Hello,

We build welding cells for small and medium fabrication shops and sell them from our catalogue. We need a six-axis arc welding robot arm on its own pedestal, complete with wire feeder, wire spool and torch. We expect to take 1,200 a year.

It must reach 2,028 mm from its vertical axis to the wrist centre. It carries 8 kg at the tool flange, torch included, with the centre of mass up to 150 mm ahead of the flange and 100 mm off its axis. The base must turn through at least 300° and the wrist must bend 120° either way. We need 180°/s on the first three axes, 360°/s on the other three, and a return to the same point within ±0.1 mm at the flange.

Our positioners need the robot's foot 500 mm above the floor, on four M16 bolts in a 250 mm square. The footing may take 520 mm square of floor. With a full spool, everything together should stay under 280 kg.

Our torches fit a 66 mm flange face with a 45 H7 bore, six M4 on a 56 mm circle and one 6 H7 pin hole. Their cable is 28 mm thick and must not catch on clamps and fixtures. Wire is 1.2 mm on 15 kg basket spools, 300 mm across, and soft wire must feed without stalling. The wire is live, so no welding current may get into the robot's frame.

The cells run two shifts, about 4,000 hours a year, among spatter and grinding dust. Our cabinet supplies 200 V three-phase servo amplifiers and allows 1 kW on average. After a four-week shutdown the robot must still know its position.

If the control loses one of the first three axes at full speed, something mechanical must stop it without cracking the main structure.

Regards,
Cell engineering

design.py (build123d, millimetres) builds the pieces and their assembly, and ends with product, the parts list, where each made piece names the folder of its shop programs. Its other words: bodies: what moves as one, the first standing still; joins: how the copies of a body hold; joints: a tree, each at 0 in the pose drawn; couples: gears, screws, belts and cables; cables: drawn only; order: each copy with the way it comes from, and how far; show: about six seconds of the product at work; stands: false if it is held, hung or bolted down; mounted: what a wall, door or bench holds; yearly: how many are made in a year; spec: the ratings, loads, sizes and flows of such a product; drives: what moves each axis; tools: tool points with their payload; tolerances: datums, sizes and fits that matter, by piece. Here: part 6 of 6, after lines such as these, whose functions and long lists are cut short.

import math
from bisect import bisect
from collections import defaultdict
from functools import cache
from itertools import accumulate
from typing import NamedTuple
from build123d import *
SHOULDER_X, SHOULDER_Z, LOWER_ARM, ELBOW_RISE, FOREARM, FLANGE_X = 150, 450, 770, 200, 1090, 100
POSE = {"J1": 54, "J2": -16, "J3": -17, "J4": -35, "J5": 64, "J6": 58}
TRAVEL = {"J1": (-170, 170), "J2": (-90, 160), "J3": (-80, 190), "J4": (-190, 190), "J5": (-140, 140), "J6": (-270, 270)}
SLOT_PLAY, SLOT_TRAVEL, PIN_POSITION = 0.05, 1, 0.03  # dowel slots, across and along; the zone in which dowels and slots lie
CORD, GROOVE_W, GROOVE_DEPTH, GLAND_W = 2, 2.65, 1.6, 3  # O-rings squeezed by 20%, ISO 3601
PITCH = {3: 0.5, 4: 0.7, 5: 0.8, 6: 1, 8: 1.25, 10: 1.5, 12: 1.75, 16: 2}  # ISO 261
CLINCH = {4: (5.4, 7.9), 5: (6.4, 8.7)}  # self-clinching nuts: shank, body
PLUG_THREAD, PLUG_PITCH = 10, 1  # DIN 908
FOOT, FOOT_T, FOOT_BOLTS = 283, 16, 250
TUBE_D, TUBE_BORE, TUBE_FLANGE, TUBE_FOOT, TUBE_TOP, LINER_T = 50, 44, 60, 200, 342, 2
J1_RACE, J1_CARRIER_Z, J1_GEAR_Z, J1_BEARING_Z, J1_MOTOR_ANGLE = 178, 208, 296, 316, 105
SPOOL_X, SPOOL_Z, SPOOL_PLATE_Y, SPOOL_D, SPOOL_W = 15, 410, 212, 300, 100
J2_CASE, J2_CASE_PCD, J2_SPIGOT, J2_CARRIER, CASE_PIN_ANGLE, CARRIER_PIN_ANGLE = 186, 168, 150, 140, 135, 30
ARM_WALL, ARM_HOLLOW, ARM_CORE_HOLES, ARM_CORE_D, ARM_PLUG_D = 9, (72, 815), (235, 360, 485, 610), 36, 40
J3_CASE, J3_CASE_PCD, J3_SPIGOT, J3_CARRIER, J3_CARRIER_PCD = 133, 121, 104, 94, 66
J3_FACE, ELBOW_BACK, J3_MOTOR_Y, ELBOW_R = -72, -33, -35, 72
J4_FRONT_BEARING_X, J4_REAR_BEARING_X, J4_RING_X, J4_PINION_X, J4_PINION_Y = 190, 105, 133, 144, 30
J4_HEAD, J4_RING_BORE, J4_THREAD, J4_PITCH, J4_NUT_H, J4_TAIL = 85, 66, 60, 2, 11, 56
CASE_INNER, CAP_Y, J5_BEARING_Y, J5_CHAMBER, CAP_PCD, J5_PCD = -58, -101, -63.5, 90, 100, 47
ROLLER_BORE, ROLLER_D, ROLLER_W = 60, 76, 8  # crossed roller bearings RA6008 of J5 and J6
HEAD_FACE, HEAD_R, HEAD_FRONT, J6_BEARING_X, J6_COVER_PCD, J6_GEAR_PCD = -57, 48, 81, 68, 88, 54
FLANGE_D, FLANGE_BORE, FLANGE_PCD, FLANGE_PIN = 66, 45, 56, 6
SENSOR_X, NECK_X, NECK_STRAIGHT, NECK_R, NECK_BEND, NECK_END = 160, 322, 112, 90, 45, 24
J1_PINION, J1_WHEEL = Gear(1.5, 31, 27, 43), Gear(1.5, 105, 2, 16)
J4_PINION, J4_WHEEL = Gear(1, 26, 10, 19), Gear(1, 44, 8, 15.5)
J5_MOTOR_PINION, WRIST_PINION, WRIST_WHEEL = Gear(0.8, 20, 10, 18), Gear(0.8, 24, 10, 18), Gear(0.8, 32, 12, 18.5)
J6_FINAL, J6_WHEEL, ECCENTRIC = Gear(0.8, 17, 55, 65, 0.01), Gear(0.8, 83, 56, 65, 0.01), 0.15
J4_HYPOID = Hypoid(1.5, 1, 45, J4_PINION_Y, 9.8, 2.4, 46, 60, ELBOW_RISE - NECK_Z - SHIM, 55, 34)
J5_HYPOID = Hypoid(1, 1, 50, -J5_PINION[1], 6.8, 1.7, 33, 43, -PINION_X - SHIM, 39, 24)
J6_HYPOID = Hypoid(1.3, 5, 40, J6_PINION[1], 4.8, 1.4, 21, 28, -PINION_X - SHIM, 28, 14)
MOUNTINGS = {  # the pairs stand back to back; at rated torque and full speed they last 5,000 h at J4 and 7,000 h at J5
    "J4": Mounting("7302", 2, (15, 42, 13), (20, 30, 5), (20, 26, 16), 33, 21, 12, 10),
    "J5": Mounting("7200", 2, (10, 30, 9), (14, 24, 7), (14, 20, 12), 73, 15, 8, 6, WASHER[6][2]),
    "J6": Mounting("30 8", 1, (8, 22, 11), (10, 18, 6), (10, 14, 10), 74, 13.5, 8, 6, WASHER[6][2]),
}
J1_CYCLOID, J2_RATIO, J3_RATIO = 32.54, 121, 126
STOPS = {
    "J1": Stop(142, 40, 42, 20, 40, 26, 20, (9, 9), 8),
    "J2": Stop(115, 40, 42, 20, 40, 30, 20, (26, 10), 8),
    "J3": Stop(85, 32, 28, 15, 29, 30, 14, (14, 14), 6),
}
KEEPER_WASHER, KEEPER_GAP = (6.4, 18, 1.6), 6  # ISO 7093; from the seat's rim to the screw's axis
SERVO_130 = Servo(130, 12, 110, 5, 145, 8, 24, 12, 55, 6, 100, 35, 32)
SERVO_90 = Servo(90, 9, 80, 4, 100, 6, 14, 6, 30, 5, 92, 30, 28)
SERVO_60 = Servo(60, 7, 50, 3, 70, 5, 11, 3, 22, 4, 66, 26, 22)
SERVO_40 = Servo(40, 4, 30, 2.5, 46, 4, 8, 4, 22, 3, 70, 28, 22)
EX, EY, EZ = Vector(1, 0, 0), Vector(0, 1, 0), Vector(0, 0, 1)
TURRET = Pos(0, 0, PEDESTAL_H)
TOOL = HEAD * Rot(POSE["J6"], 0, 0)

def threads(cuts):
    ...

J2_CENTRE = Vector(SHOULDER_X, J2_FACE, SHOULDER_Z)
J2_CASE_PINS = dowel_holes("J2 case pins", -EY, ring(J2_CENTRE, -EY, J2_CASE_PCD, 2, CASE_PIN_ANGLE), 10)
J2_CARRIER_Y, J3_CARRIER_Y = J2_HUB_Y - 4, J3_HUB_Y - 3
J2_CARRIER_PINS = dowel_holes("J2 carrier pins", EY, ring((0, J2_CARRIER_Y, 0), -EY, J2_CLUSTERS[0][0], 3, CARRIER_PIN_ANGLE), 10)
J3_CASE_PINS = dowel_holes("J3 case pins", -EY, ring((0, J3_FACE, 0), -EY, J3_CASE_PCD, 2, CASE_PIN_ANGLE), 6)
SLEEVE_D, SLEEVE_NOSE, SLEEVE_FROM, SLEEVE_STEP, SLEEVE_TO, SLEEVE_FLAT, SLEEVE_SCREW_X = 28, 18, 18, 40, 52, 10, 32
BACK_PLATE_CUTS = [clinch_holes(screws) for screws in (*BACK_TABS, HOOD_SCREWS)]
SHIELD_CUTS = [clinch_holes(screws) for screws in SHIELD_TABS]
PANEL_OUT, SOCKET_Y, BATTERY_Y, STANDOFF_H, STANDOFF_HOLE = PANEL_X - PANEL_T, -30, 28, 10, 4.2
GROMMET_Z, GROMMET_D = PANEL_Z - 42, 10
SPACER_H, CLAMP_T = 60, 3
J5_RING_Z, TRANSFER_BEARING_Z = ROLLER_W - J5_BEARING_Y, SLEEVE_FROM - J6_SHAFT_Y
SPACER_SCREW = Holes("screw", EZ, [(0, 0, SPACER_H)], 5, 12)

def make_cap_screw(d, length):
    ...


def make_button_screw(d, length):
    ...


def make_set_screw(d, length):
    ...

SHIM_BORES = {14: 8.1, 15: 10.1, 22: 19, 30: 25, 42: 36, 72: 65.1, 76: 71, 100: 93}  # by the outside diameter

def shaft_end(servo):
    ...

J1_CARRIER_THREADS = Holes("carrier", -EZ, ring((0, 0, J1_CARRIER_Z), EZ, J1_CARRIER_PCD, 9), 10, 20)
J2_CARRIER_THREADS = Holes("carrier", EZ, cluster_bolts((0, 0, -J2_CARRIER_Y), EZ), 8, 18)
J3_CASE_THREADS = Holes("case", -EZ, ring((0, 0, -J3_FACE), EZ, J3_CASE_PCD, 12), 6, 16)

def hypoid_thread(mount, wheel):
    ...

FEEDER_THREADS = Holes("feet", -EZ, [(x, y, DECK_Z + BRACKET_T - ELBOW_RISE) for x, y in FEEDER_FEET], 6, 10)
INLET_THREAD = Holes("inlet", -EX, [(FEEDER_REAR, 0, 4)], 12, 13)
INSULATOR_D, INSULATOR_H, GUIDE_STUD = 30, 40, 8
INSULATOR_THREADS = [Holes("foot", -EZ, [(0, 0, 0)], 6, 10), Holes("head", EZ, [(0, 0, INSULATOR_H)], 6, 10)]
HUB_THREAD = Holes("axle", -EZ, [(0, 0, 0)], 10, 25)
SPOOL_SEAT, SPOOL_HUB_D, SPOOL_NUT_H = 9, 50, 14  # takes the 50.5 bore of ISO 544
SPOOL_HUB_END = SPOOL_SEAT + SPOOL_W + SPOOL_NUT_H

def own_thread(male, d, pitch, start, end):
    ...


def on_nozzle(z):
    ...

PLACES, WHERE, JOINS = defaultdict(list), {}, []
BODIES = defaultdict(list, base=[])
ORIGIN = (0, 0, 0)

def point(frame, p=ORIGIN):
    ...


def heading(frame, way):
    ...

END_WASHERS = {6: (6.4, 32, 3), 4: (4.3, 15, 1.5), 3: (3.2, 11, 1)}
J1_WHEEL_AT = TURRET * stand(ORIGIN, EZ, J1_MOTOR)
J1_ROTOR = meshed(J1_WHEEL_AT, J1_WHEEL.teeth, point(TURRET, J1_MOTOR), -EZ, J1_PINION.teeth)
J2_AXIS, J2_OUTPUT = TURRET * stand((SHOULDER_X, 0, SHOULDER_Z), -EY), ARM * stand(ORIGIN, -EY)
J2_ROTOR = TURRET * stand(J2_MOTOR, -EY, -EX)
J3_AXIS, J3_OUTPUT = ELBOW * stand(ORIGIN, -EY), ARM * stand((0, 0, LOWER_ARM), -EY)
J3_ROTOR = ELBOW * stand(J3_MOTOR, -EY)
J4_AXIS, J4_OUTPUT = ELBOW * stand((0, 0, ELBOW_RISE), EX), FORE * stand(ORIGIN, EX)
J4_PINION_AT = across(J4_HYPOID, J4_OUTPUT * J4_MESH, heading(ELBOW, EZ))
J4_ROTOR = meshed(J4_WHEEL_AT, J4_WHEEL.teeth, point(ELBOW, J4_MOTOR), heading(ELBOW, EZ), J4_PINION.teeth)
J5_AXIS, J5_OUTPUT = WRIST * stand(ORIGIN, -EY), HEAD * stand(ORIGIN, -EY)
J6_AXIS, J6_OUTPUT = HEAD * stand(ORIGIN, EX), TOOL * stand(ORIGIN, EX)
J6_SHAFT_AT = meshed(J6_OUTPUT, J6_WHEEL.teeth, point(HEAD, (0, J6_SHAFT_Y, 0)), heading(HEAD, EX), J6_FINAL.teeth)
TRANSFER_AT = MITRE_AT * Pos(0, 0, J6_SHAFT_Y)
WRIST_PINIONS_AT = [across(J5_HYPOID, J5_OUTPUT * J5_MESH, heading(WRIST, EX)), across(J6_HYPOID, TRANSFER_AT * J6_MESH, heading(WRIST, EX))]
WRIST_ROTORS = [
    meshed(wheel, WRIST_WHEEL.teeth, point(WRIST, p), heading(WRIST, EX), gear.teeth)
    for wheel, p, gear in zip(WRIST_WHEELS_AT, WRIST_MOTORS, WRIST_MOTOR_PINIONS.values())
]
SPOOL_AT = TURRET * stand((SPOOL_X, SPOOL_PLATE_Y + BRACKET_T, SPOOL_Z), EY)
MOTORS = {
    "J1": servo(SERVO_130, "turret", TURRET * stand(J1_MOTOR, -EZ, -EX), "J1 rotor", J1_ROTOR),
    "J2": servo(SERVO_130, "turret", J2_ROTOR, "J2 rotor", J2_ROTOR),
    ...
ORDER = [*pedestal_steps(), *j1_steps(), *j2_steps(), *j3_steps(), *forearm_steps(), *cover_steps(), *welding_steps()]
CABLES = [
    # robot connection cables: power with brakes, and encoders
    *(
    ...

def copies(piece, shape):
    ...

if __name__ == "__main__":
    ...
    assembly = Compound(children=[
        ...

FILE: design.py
        *copies("Screw M4x12", make_cap_screw(4, 12)),  # Screw M4x12
        *copies("Screw M4x16", make_cap_screw(4, 16)),  # Screw M4x16
        *copies("Screw M4x20", make_cap_screw(4, 20)),  # Screw M4x20
        *copies("Screw M5x12", make_cap_screw(5, 12)),  # Screw M5x12
        *copies("Screw M5x16", make_cap_screw(5, 16)),  # Screw M5x16
        *copies("Screw M5x30", make_cap_screw(5, 30)),  # Screw M5x30
        *copies("Screw M5x35", make_cap_screw(5, 35)),  # Screw M5x35
        *copies("Screw M5x40", make_cap_screw(5, 40)),  # Screw M5x40
        *copies("Screw M5x50", make_cap_screw(5, 50)),  # Screw M5x50
        *copies("Screw M6x12", make_cap_screw(6, 12)),  # Screw M6x12
        *copies("Screw M6x16", make_cap_screw(6, 16)),  # Screw M6x16
        *copies("Screw M6x20", make_cap_screw(6, 20)),  # Screw M6x20
        *copies("Screw M6x25", make_cap_screw(6, 25)),  # Screw M6x25
        *copies("Screw M6x30", make_cap_screw(6, 30)),  # Screw M6x30
        *copies("Screw M6x35", make_cap_screw(6, 35)),  # Screw M6x35
        *copies("Screw M6x45", make_cap_screw(6, 45)),  # Screw M6x45
        *copies("Screw M8x20", make_cap_screw(8, 20)),  # Screw M8x20
        *copies("Screw M8x25", make_cap_screw(8, 25)),  # Screw M8x25
        *copies("Screw M8x30", make_cap_screw(8, 30)),  # Screw M8x30
        *copies("Screw M8x35", make_cap_screw(8, 35)),  # Screw M8x35
        *copies("Screw M8x50", make_cap_screw(8, 50)),  # Screw M8x50
        *copies("Screw M10x30", make_cap_screw(10, 30)),  # Screw M10x30
        *copies("Screw M10x35", make_cap_screw(10, 35)),  # Screw M10x35
        *copies("Screw M10x45", make_cap_screw(10, 45)),  # Screw M10x45
        *copies("Screw M10x60", make_cap_screw(10, 60)),  # Screw M10x60
        *copies("Screw M16x55", make_cap_screw(16, 55)),  # Screw M16x55
        *copies("Set screw M4x8", make_set_screw(4, 8)),  # Set screw M4x8
        *copies("Button screw M3x6", make_button_screw(3, 6)),  # Button screw M3x6
        *copies("Button screw M3x8", make_button_screw(3, 8)),  # Button screw M3x8
        *copies("Button screw M4x6", make_button_screw(4, 6)),  # Button screw M4x6
        *copies("Button screw M4x8", make_button_screw(4, 8)),  # Button screw M4x8
        *copies("Button screw M4x12", make_button_screw(4, 12)),  # Button screw M4x12
        *copies("Button screw M5x8", make_button_screw(5, 8)),  # Button screw M5x8
        *copies("Button screw M5x12", make_button_screw(5, 12)),  # Button screw M5x12
    ])

YELLOW, GREY, BLACK = "#f2cd1d", "#45494a", "#17191a"


def made(material, finish, *names):
    return {name: {"folder": name.lower().replace(" ", "_"), "material": material, "finish": finish} for name in names}


def unit(bought, **parts):
    """The pieces of one bought unit, each as (finish, grams) or (finish, grams, threads)."""
    return {
        name.replace("_", " "): {"bought": bought, "finish": finish, "grams": grams, **({"threads": more[0]} if more else {})}
        for name, (finish, grams, *more) in parts.items()
    }


def servo_unit(size, rating, grams):
    name = f"Servo_{size.square}_"
    parts = {
        "stator": ("black paint", 0.56 * grams), "rotor": ("steel", 0.22 * grams, threads([shaft_end(size)])),
        "brake": ("black paint", 0.17 * grams), "encoder": ("#c8202f plastic", 0.05 * grams),
    }
    bought = f"AC servo motor 200 V {rating} with oil-sealed shaft, 24 V brake and absolute encoder"
    return unit(bought, **{name + part: value for part, value in parts.items()})


BEARINGS = {  # the 608, the 6000 and the RA6008 have both rings pressed, and come with the clearance that these fits take up
    "6812": "deep groove ball bearing 6812, 60 x 78 x 10", "71816": "angular contact bearing 71816-B, 40 degrees, 80 x 100 x 10",
    "71813": "angular contact bearing 71813-B, 40 degrees, 65 x 85 x 10",
    "7302": "sealed angular contact bearing 7302-B for pairing, 40 degrees, light preload, 15 x 42 x 13",
    "7200": "sealed angular contact bearing 7200-B for pairing, 40 degrees, light preload, 10 x 30 x 9",
    "30 8": "sealed double-row angular contact bearing 30/8, 8 x 22 x 11",
    "RA6008": "crossed roller bearing RA6008 C0, radial clearance picked 0.010 to 0.015, 60 x 76 x 8",
    "608": "sealed deep groove ball bearing 608 C3, 8 x 22 x 7", "6000": "sealed deep groove ball bearing 6000 C3, 10 x 26 x 8",
}
STANDARDS = {
    "Screw M": "ISO4762 M", "Button screw M": "ISO7380 M", "Set screw M": "ISO4026 M", "Dowel ": "ISO2338 ",
    "Locknut ": "ISO4035 ", "Nut ": "ISO4032 ", "Washer ": "ISO7089 "
}
CONTACTS = "earthed frame with two modules of 3 x 40 A + 4 x 10 A, one of 20 x 16 A and one of 36 x 4 A"
RUBBER = {"finish": "black rubber", "material": "rubber NBR"}

PIECES = {
    **made("mild steel S235", BLACK + " paint", "Floor plate", "Pedestal side", "Pedestal top", "Feeder bracket", "Spool bracket"),
    **made("cast iron", GREY + " paint", "Base"),
    # The A356 castings that bear load are solution treated, quenched and aged to T6 before they are machined
    **made("aluminium A356", YELLOW + " paint", "Turret", "Lower arm", "Elbow housing", "J4 motor mount", "Forearm"),
    **made("aluminium A356", YELLOW + " paint", "Wrist housing", "Wrist cover", "Wrist gear case", "Wrist head"),
    **made("aluminium A356", "#2c2c2c paint", "J4 rear cover"),
    **made("ABS", YELLOW + " plastic", "Turret cover", "Elbow cover"),
    **made("steel DC01", YELLOW + " paint", "Back plate", "Harness hood", "Motor shield", "Arm duct", "Index plate"),
    **made("mild steel S235", "zinc steel", "Connector panel", "Clamp plate"),
    **made("structural steel S355", "blackened steel", "Stop pin 40", "Stop pin 32"),
    **made("alloy steel 42CrMo4", "blackened steel", "J4 retainer", "J5 retainer", "Pinion retainer", "J1 stop block"),
    **made("aluminium 5052-H32", YELLOW + " paint", "Forearm lid", "Cable guard"),
    **made("case-hardening steel 16MnCr5", "steel", "J1 pinion", "J1 centre gear", "J4 pinion", "J4 gear", "Wrist pinion", "Wrist gear"),
    **made("case-hardening steel 16MnCr5", "steel", "J5 pinion", "J6 pinion shaft", "J6 gear"),
    **made("alloy steel 42CrMo4", "blackened steel", "J4 spindle", "J5 hub", "J6 transfer shaft", "Tool flange"),
    **made("steel C45", "blackened steel", "Cable tube", "J6 bearing sleeve"),
    **made("aluminium 6061-T6", YELLOW + " paint", "Wrist cap"),
    **made("aluminium 6061-T6", BLACK + " paint", "J6 cover"),
    **made("phenolic laminate", "black plastic", "Torch adapter"),
    **made("acetal (POM)", "black plastic", "Insulating sleeve", "Cable tube liner", "Spindle liner", "Lead guide"),
    **made("PA6", "black plastic", "Guide tube"),
    **made("rubber NBR", "black rubber", "Wrist cover gasket"),
    **made("foam", "black rubber", "Wrist cover end seal"),  # closed-cell
    **made("FR4", "green plastic", "Battery board"),
    **servo_unit(SERVO_130, "2.5 kW 8 N m 4000 rpm", 9600),
    **servo_unit(SERVO_90, "1 kW 4 N m 5000 rpm", 5000),
    **servo_unit(SERVO_60, "400 W 1.27 N m 6000 rpm", 1700),
    **servo_unit(SERVO_40, "150 W 0.48 N m 6000 rpm", 800),
    **unit(
        "hollow cycloidal reducer to drawing, torque as RV-50C, 32.54:1, main bearings as RV-125N for a tilt of 3430 N m",
        J1_reducer_case=("blackened steel", 6200), J1_reducer_carrier=("steel", 7700, threads([J1_CARRIER_THREADS])), J1_reducer_input=("steel", 700),
    ),
    **unit(
        "cycloidal reducer to drawing, rated as RV-80N, 121:1",
        J2_reducer_case=("blackened steel", 3200), J2_reducer_carrier=("steel", 6100, threads([J2_CARRIER_THREADS])), J2_input_gear=("steel", 340),
    ),
    **unit(
        "cycloidal reducer to drawing, rated as RV-25N, 126:1",
        J3_reducer_case=("blackened steel", 1500, threads([J3_CASE_THREADS])), J3_reducer_carrier=("steel", 2300), J3_input_gear=("steel", 140),
    ),
    **unit(
        "case-hardened and lapped hypoid gear set 45:1, ring 120",
        J4_ring_gear=("steel", 910), J4_hypoid_pinion=("steel", 150, hypoid_thread(MOUNTINGS["J4"], J4_WHEEL)),
    ),
    **unit(
        "case-hardened and lapped hypoid gear set 50:1, ring 86",
        J5_ring_gear=("steel", 250), J5_hypoid_pinion=("steel", 120, hypoid_thread(MOUNTINGS["J5"], WRIST_WHEEL)),
    ),
    **unit(
        "case-hardened and lapped hypoid gear set 8:1, ring 56",
        J6_ring_gear=("steel", 105), J6_hypoid_pinion=("steel", 75, hypoid_thread(MOUNTINGS["J6"], WRIST_WHEEL)),
    ),
    **unit("mitre gear, module 1.25, 20 teeth, hardened and lapped", Mitre_gear=("steel", 18)),
    **unit("heavy-duty connector, bulkhead housing size 24B, pins: " + CONTACTS, Base_socket=("grey paint", 480)),
    **unit("heavy-duty connector, hood size 24B, sockets: " + CONTACTS, Base_plug=("grey paint", 560)),
    **unit("battery box for four C cells", Battery_box=("black plastic", 60)),
    **unit("battery box lid", Battery_lid=("black plastic", 20)),
    **unit("alkaline cell LR14 1.5 V", Cell=("steel", 68)),
    **unit("ring terminal M4 with lock washer", Earth_lug=("brass", 1.4)),
    **unit("harness junction box with keyed plugs", Junction_box=(YELLOW + " paint", 520)),
    **unit("rubber-lined cable clip 20 with angled lug", Harness_clip=("blackened steel", 22)),
    **unit("cable tie saddle with two ties", Tie_saddle=("black plastic", 3)),
    **unit(
        f"hexagon spacer M5 x {SPACER_H}, male and female",
        Hex_spacer=("zinc steel", 25, [*threads([SPACER_SCREW]), own_thread(True, 5, PITCH[5], ORIGIN, (0, 0, -6))]),
    ),
    **unit("bearing locknut KM12, M60x2", Bearing_nut=("steel", 170, [own_thread(False, J4_THREAD, J4_PITCH, ORIGIN, (0, 0, J4_NUT_H))])),
    **unit("conduit holder 50", Bundle_holder=("black plastic", 30)),
    **unit(
        "robot wire feeder, four rolls, 50 V 100 W",
        Feeder_housing=("#3a3d42 plastic", 7300, threads([FEEDER_THREADS, INLET_THREAD])), Feeder_bezel=("#9a9da3 plastic", 60),
        Feeder_window=("clear", 30),
        Feeder_rolls=("#b9b6f0 paint", 220),
    ),
    **unit("wire conduit quick coupling M12", Feeder_inlet=("brass", 150, [own_thread(True, 12, PITCH[12], ORIGIN, (0, 0, -10))])),
    **unit("wire conduit quick coupling with stud M6", Conduit_coupling=("brass", 240, [own_thread(True, 6, PITCH[6], ORIGIN, (0, 0, -GUIDE_STUD))])),
    **unit("standoff insulator 30 x 40, M6, glass-filled polyester, for 1 kV", Conduit_insulator=("black plastic", 50, threads(INSULATOR_THREADS))),
    **unit(
        "spool hub with friction brake", Spool_axle=("black plastic", 380, threads([HUB_THREAD])),
        Spool_hub=("black plastic", 200, [own_thread(True, SPOOL_HUB_D, 3, (0, 0, SPOOL_HUB_END), (0, 0, SPOOL_W))]),
    ),
    **unit("hand nut for spool hubs", Spool_nut=("black plastic", 35, [own_thread(False, SPOOL_HUB_D, 3, ORIGIN, (0, 0, SPOOL_NUT_H))])),
    **unit("welding wire 1.2 on basket spool BS300, 15 kg", Spool_basket=("steel", 600), Wire_coil=("copper", 15000)),
    **unit("torch mount for hollow wrists", Torch_mount=("black paint", 420, [own_thread(False, 60, 1.5, (0, 0, SENSOR_X), (0, 0, SENSOR_X - 14))])),
    **unit(
        "torch collision sensor 24 V",
        Collision_sensor=("aluminium", 850, [own_thread(True, 60, 1.5, (0, 0, SENSOR_X), (0, 0, SENSOR_X - 11))]),
        Sensor_boot=("black plastic", 550, [own_thread(False, 20, 1.5, (0, 0, NECK_X), (0, 0, NECK_X - 18))]),
    ),
    **unit(
        "torch neck 45 degrees, 500 A",
        Torch_neck=(
            "#2a2a2a paint", 600,
            [
                own_thread(True, 20, 1.5, (0, 0, NECK_X), (0, 0, NECK_X - 15)), own_thread(True, 16, 1, on_nozzle(0), on_nozzle(14)),
                own_thread(False, 6, 1, on_nozzle(50), on_nozzle(40)),
            ],
        ),
    ),
    **unit("gas nozzle 16", Gas_nozzle=("#9a8272 paint", 90, [own_thread(False, 16, 1, ORIGIN, (0, 0, 14))])),
    **unit("contact tip M6, 1.2", Contact_tip=("copper", 12, [own_thread(True, 6, 1, (0, 0, 50), (0, 0, 42))])),
    **unit("eyebolt DIN 580 M10", Eyebolt=("zinc steel", 110, [own_thread(True, 10, PITCH[10], ORIGIN, (0, 0, -17))])),
    **unit(
        "screw plug DIN 908 M10x1 with sealing ring",
        Screw_plug=("blackened steel", 7, [own_thread(True, PLUG_THREAD, PLUG_PITCH, ORIGIN, (0, 0, -7))])
    ),
    **unit("needle bearing HK2016", Needle_bearing_HK2016=("steel", 19)),
    **unit("needle bearing HK1412", Needle_bearing_HK1412=("steel", 10)),
    **unit("needle bearing HK1010", Needle_bearing_HK1010=("steel", 4)),
    **{f"Bearing {size} {side}": {"bought": bought, "finish": "steel"} for size, bought in BEARINGS.items() for side in ("inner", "outer")},
    **{
        name: {"bought": name.replace(word, norm), "finish": "blackened steel"}
        for name in PLACES for word, norm in STANDARDS.items() if name.startswith(word)
    },
    **{name: {"bought": f"rotary shaft lip seal {name[5:]} NBR", **RUBBER} for name in PLACES if name.startswith("Seal ")},
    **{name: {"bought": f"ORING {int(name[7:]) - 2 * GROOVE_DEPTH:g}x{CORD}", **RUBBER} for name in PLACES if name.startswith("O-ring")},
    **{name: {"bought": f"parallel key DIN 6885 A {name[4:]}", "finish": "steel"} for name in PLACES if name.startswith("Key")},
    **{f"End washer M{d}": {"bought": "large washer {} x {} x {}".format(*sizes), "finish": "steel"} for d, sizes in END_WASHERS.items()},
    **{name: {"bought": f"ORING {name[12:]}x{CORD}", **RUBBER} for name in PLACES if name.startswith("Face O-ring")},
    **{f"Shim {d}": {"bought": f"shim ring {bore} x {d}, 0.3 to 0.7 in steps of 0.02", "finish": "steel"} for d, bore in SHIM_BORES.items()},
    **{f"Clinch nut M{d}": {"bought": f"CLINCH M{d}"} for d in CLINCH},

    **{
        joint + " stop buffer": {"bought": f"urethane bush {s.neck} x {s.buffer} x {s.buffer_length}", "finish": "black rubber", "material": "TPU"}
        for joint, s in STOPS.items()
    },
    "Diamond pin 5x16": {"bought": "diamond locating pin 5 m6 x 16, hardened", "finish": "blackened steel"},
    "Keeper washer": {"bought": "large washer ISO 7093, {} x {} x {}".format(*KEEPER_WASHER), "finish": "blackened steel"},
    "Core hole plug": {"bought": f"blanking plug {ARM_PLUG_D}", **RUBBER},
    "Cable entry": {"bought": f"split cable entry grommet {TUBE_BORE} with strain relief, pierced for five leads", **RUBBER},
    "Window grommet": {"bought": "split grommet with strain relief for 2 mm sheet, pierced for two leads", **RUBBER},
    "Lead gland": {"bought": "split sealing grommet with strain relief, pierced for four leads", **RUBBER},
    "Panel grommet": {"bought": f"cable grommet {GROMMET_D}", **RUBBER},
    "Sealing cap": {"bought": f"end cap seal {SLEEVE_D} x 4", **RUBBER},  # a rubber skin on a steel cup
    "Standoff": {"bought": f"STANDOFF M3x{STANDOFF_H}"},
}


def hinge(name, parent, moves, place, way=EZ, **more):
    return {"name": name, "type": "hinge", "on": parent, "moves": moves, "at": point(place), "axis": heading(place, way), **more}


def axis(name, parent, moves, place, way=EZ):
    return hinge(name, parent, moves, place, way, range=[end - POSE[name] for end in TRAVEL[name]])


def shaft(name, parent, place, z=0, **more):
    return hinge(name, parent, name, place * Pos(0, 0, z), **more)


def stage(follows, drive, ratio, *between, **more):
    return {"follows": follows, "drive": drive, "ratio": ratio, "between": list(between), **more}


def drive(joint, rated, peak, speed, **more):
    return {"joint": joint, "by": MOTORS[joint][:2], "rated": rated, "peak": peak, "speed": speed, "brake": True, **more}


def dowelled(face, seat, pins):
    """Dowel holes are reamed in the set-up that cuts their reducer's face and seat, and are placed from these."""
    holes = pins.moved(-pins.depth / 2)
    return {"datums": [face, seat, holes[0]], "features": [{"at": p, "position": PIN_POSITION} for p in holes]}


# One job as axis angles, seconds and arc on: approach, four points on a seam of 900, lift, the torch cleaner, and home
JOB = [
    ((82, 4, -17, -24, 71, 60), 0.7, False), ((82, 6, -23, -24, 62, 60), 0.3, False),
    ((64, -6, -34, -9, 49, 20), 0.8, True), ((44, -6, -34, 9, 49, -20), 0.8, True), ((26, 6, -23, 24, 62, -60), 0.8, True),
    ((26, 4, -17, 24, 71, -60), 0.3, False), ((-8, 38, -20, 0, 30, -215), 1.4, False), (tuple(POSE.values()), 1.4, False),
]

product = {
    "name": "Arc welding robot, six axes, 2028 mm reach",
    "yearly": 1200,
    "pieces": PIECES,
    "bodies": dict(BODIES),
    "joins": JOINS,
    "joints": [
        axis("J1", "base", "turret", TURRET * Pos(0, 0, 243)),
        axis("J2", "turret", "lower arm", J2_AXIS * Pos(0, 0, 52), -EZ),
        axis("J3", "lower arm", "elbow", J3_AXIS * Pos(0, 0, 84)),
        axis("J4", "elbow", "forearm", J4_AXIS * Pos(0, 0, J4_FRONT_BEARING_X + 5)),
        axis("J5", "forearm", "head", J5_AXIS * Pos(0, 0, ROLLER_W / 2 - J5_BEARING_Y), -EZ),
        axis("J6", "head", "tool", J6_AXIS * Pos(0, 0, J6_BEARING_X + 4)),
        shaft("J1 centre gear", "turret", J1_WHEEL_AT, J1_BEARING_Z),
        shaft("J1 rotor", "turret", J1_ROTOR),
        shaft("J2 rotor", "turret", J2_ROTOR),
        shaft("J3 rotor", "elbow", J3_ROTOR),
        shaft("J4 pinion shaft", "elbow", J4_PINION_AT),
        shaft("J4 rotor", "elbow", J4_ROTOR),
        shaft("J5 pinion shaft", "forearm", WRIST_PINIONS_AT[0]),
        shaft("J5 rotor", "forearm", WRIST_ROTORS[0]),
        shaft("J6 final shaft", "head", J6_SHAFT_AT, SLEEVE_TO),
        shaft("J6 transfer shaft", "head", TRANSFER_AT, TRANSFER_BEARING_Z),
        shaft("J6 pinion shaft", "forearm", WRIST_PINIONS_AT[1]),
        shaft("J6 rotor", "forearm", WRIST_ROTORS[1]),
        shaft("spool", "turret", SPOOL_AT, SPOOL_W / 2, holds_by=["Spool axle-1", "Spool hub-1"]),
    ],
    "couples": [
        stage("J1 centre gear", "J1", -J1_CYCLOID, "J1 reducer input-1", "J1 reducer carrier-1", unit=True),
        stage("J1 rotor", "J1 centre gear", J1_WHEEL.teeth / J1_PINION.teeth, "J1 pinion-1", "J1 centre gear-1"),
        stage("J2 rotor", "J2", -J2_RATIO, "J2 input gear-1", "J2 reducer carrier-1", unit=True),
        stage("J3 rotor", "J3", -J3_RATIO, "J3 input gear-1", "J3 reducer carrier-1", unit=True),
        stage("J4 pinion shaft", "J4", -J4_HYPOID.ratio, "J4 hypoid pinion-1", "J4 ring gear-1"),
        stage("J4 rotor", "J4 pinion shaft", -J4_WHEEL.teeth / J4_PINION.teeth, "J4 pinion-1", "J4 gear-1"),
        stage("J5 pinion shaft", "J5", J5_HYPOID.ratio, "J5 hypoid pinion-1", "J5 ring gear-1"),
        stage("J5 rotor", "J5 pinion shaft", -WRIST_WHEEL.teeth / J5_MOTOR_PINION.teeth, "J5 pinion-1", "Wrist gear-1"),
        stage("J6 final shaft", "J6", -J6_WHEEL.teeth / J6_FINAL.teeth, "J6 pinion shaft-1", "J6 gear-1"),
        stage("J6 transfer shaft", "J6 final shaft", -1, "Mitre gear-1", "Mitre gear-2"),
        # The J6 ring gear turns with J5 too, which the J6 motor makes up for; only its turn against the head is coupled
        stage("J6 pinion shaft", "J6 transfer shaft", J6_HYPOID.ratio, "J6 hypoid pinion-1", "J6 ring gear-1"),
        stage("J6 rotor", "J6 pinion shaft", -WRIST_WHEEL.teeth / WRIST_PINION.teeth, "Wrist pinion-1", "Wrist gear-2"),
    ],
    # J1 to J3 are rated at their reducers' limits, J4 and J5 at motor torque x ratio x 0.65 for the hypoid stage. J6 is rated below its
    # motor: at its peak the mitres bear 1,000 MPa on their flanks and 180 at their roots.
    "drives": [
        drive("J1", 490, 1225, 210), drive("J2", 780, 1960, 198), drive("J3", 245, 612, 210),
        drive("J4", 62, 180, 430), drive("J5", 24, 50, 430), drive("J6", 10, 20, 630, **{"with": "J5"}),
    ],
    "tools": [{"on": "Tool flange-1", "at": point(TOOL, (FLANGE_X, 0, 0)), "payload_kg": 8}],
    # Rails, all from the controller cabinet through the base socket unless another source is named:
    #   200 V three-phase from the six-axis servo amplifier, one channel a motor. Peak: J1, J2 40 A; J3 20 A; J4 9 A; J5, J6 4 A.
    #     Every power lead has six cores: three phases, earth and a brake pair.
    #     J1 and J2 by the socket's six 40 A contacts and their own 10 mm leads (4 x 1.5 + 2 x 0.5 mm2, for 11 A steady and the peak
    #     for under a second); J3 to J6 by twelve 16 A contacts and the grey arm harness to the junction box, then by their own
    #     leads in thin-wall ETFE (J3 4 x 0.75, the others 4 x 0.34, each + 2 x 0.25 mm2).
    #   24 V 4 A from the amplifier's brake output to the six spring-applied brakes, by four 10 A and eight 16 A contacts and the brake pairs.
    #   5 V 2 A and a serial pair from the servo card to the six encoders, by 30 contacts with the screens, the 5 mm leads and the arm harness.
    #   6 V 1 mA from the four cells through the battery board's fuse and diode to the encoder leads' backup cores, which keeps the turn counts.
    #   Protective earth from the socket to the panel's lug, by the harness and the junction box to the lower arm's,
    #     and to each motor by the earth core of its power lead.
    #   From the welding source by the sleeved bundle: 50 V 2 A for the feeder's own driver, gas, coolant and 500 A of welding current,
    #     which go on by the torch cable; that also carries 24 V 20 mA for the collision sensor, to the cabinet's hand-broken input.
    #   The stop buttons are on the cabinet and its pendant: they drop the amplifier's contactors and the brake output. There is no fan.
    "cables": CABLES,
    "order": ORDER,
    "tolerances": {
        "Turret": dowelled(J2_CENTRE + EZ * (J2_CASE / 2), J2_CENTRE + (0, 10, J2_SPIGOT / 2), J2_CASE_PINS),
        "Lower arm": dowelled((0, J2_CARRIER_Y, J2_CARRIER / 2 - 5), (0, J2_CARRIER_Y + 2, J2_CARRIER / 2), J2_CARRIER_PINS),
        "Elbow housing": dowelled((0, J3_FACE, -J3_CASE / 2), (0, J3_FACE + 10, -J3_SPIGOT / 2), J3_CASE_PINS),
    },
    "show": [
        {"move": {joint: angle - POSE[joint] for joint, angle in zip(POSE, angles)}, "seconds": seconds, "steady": arc}
        for angles, seconds, arc in JOB
    ],
    "stands": False,
    "mounted": ["Floor plate-1"],
    "spec": {"grams": 250000, "volts": 200, "watts": 1000, "mates": [["Tool flange-1", f"PCD {FLANGE_PCD}"], ["Base-1", f"holes {FOOT_BOLTS}"]]},
}
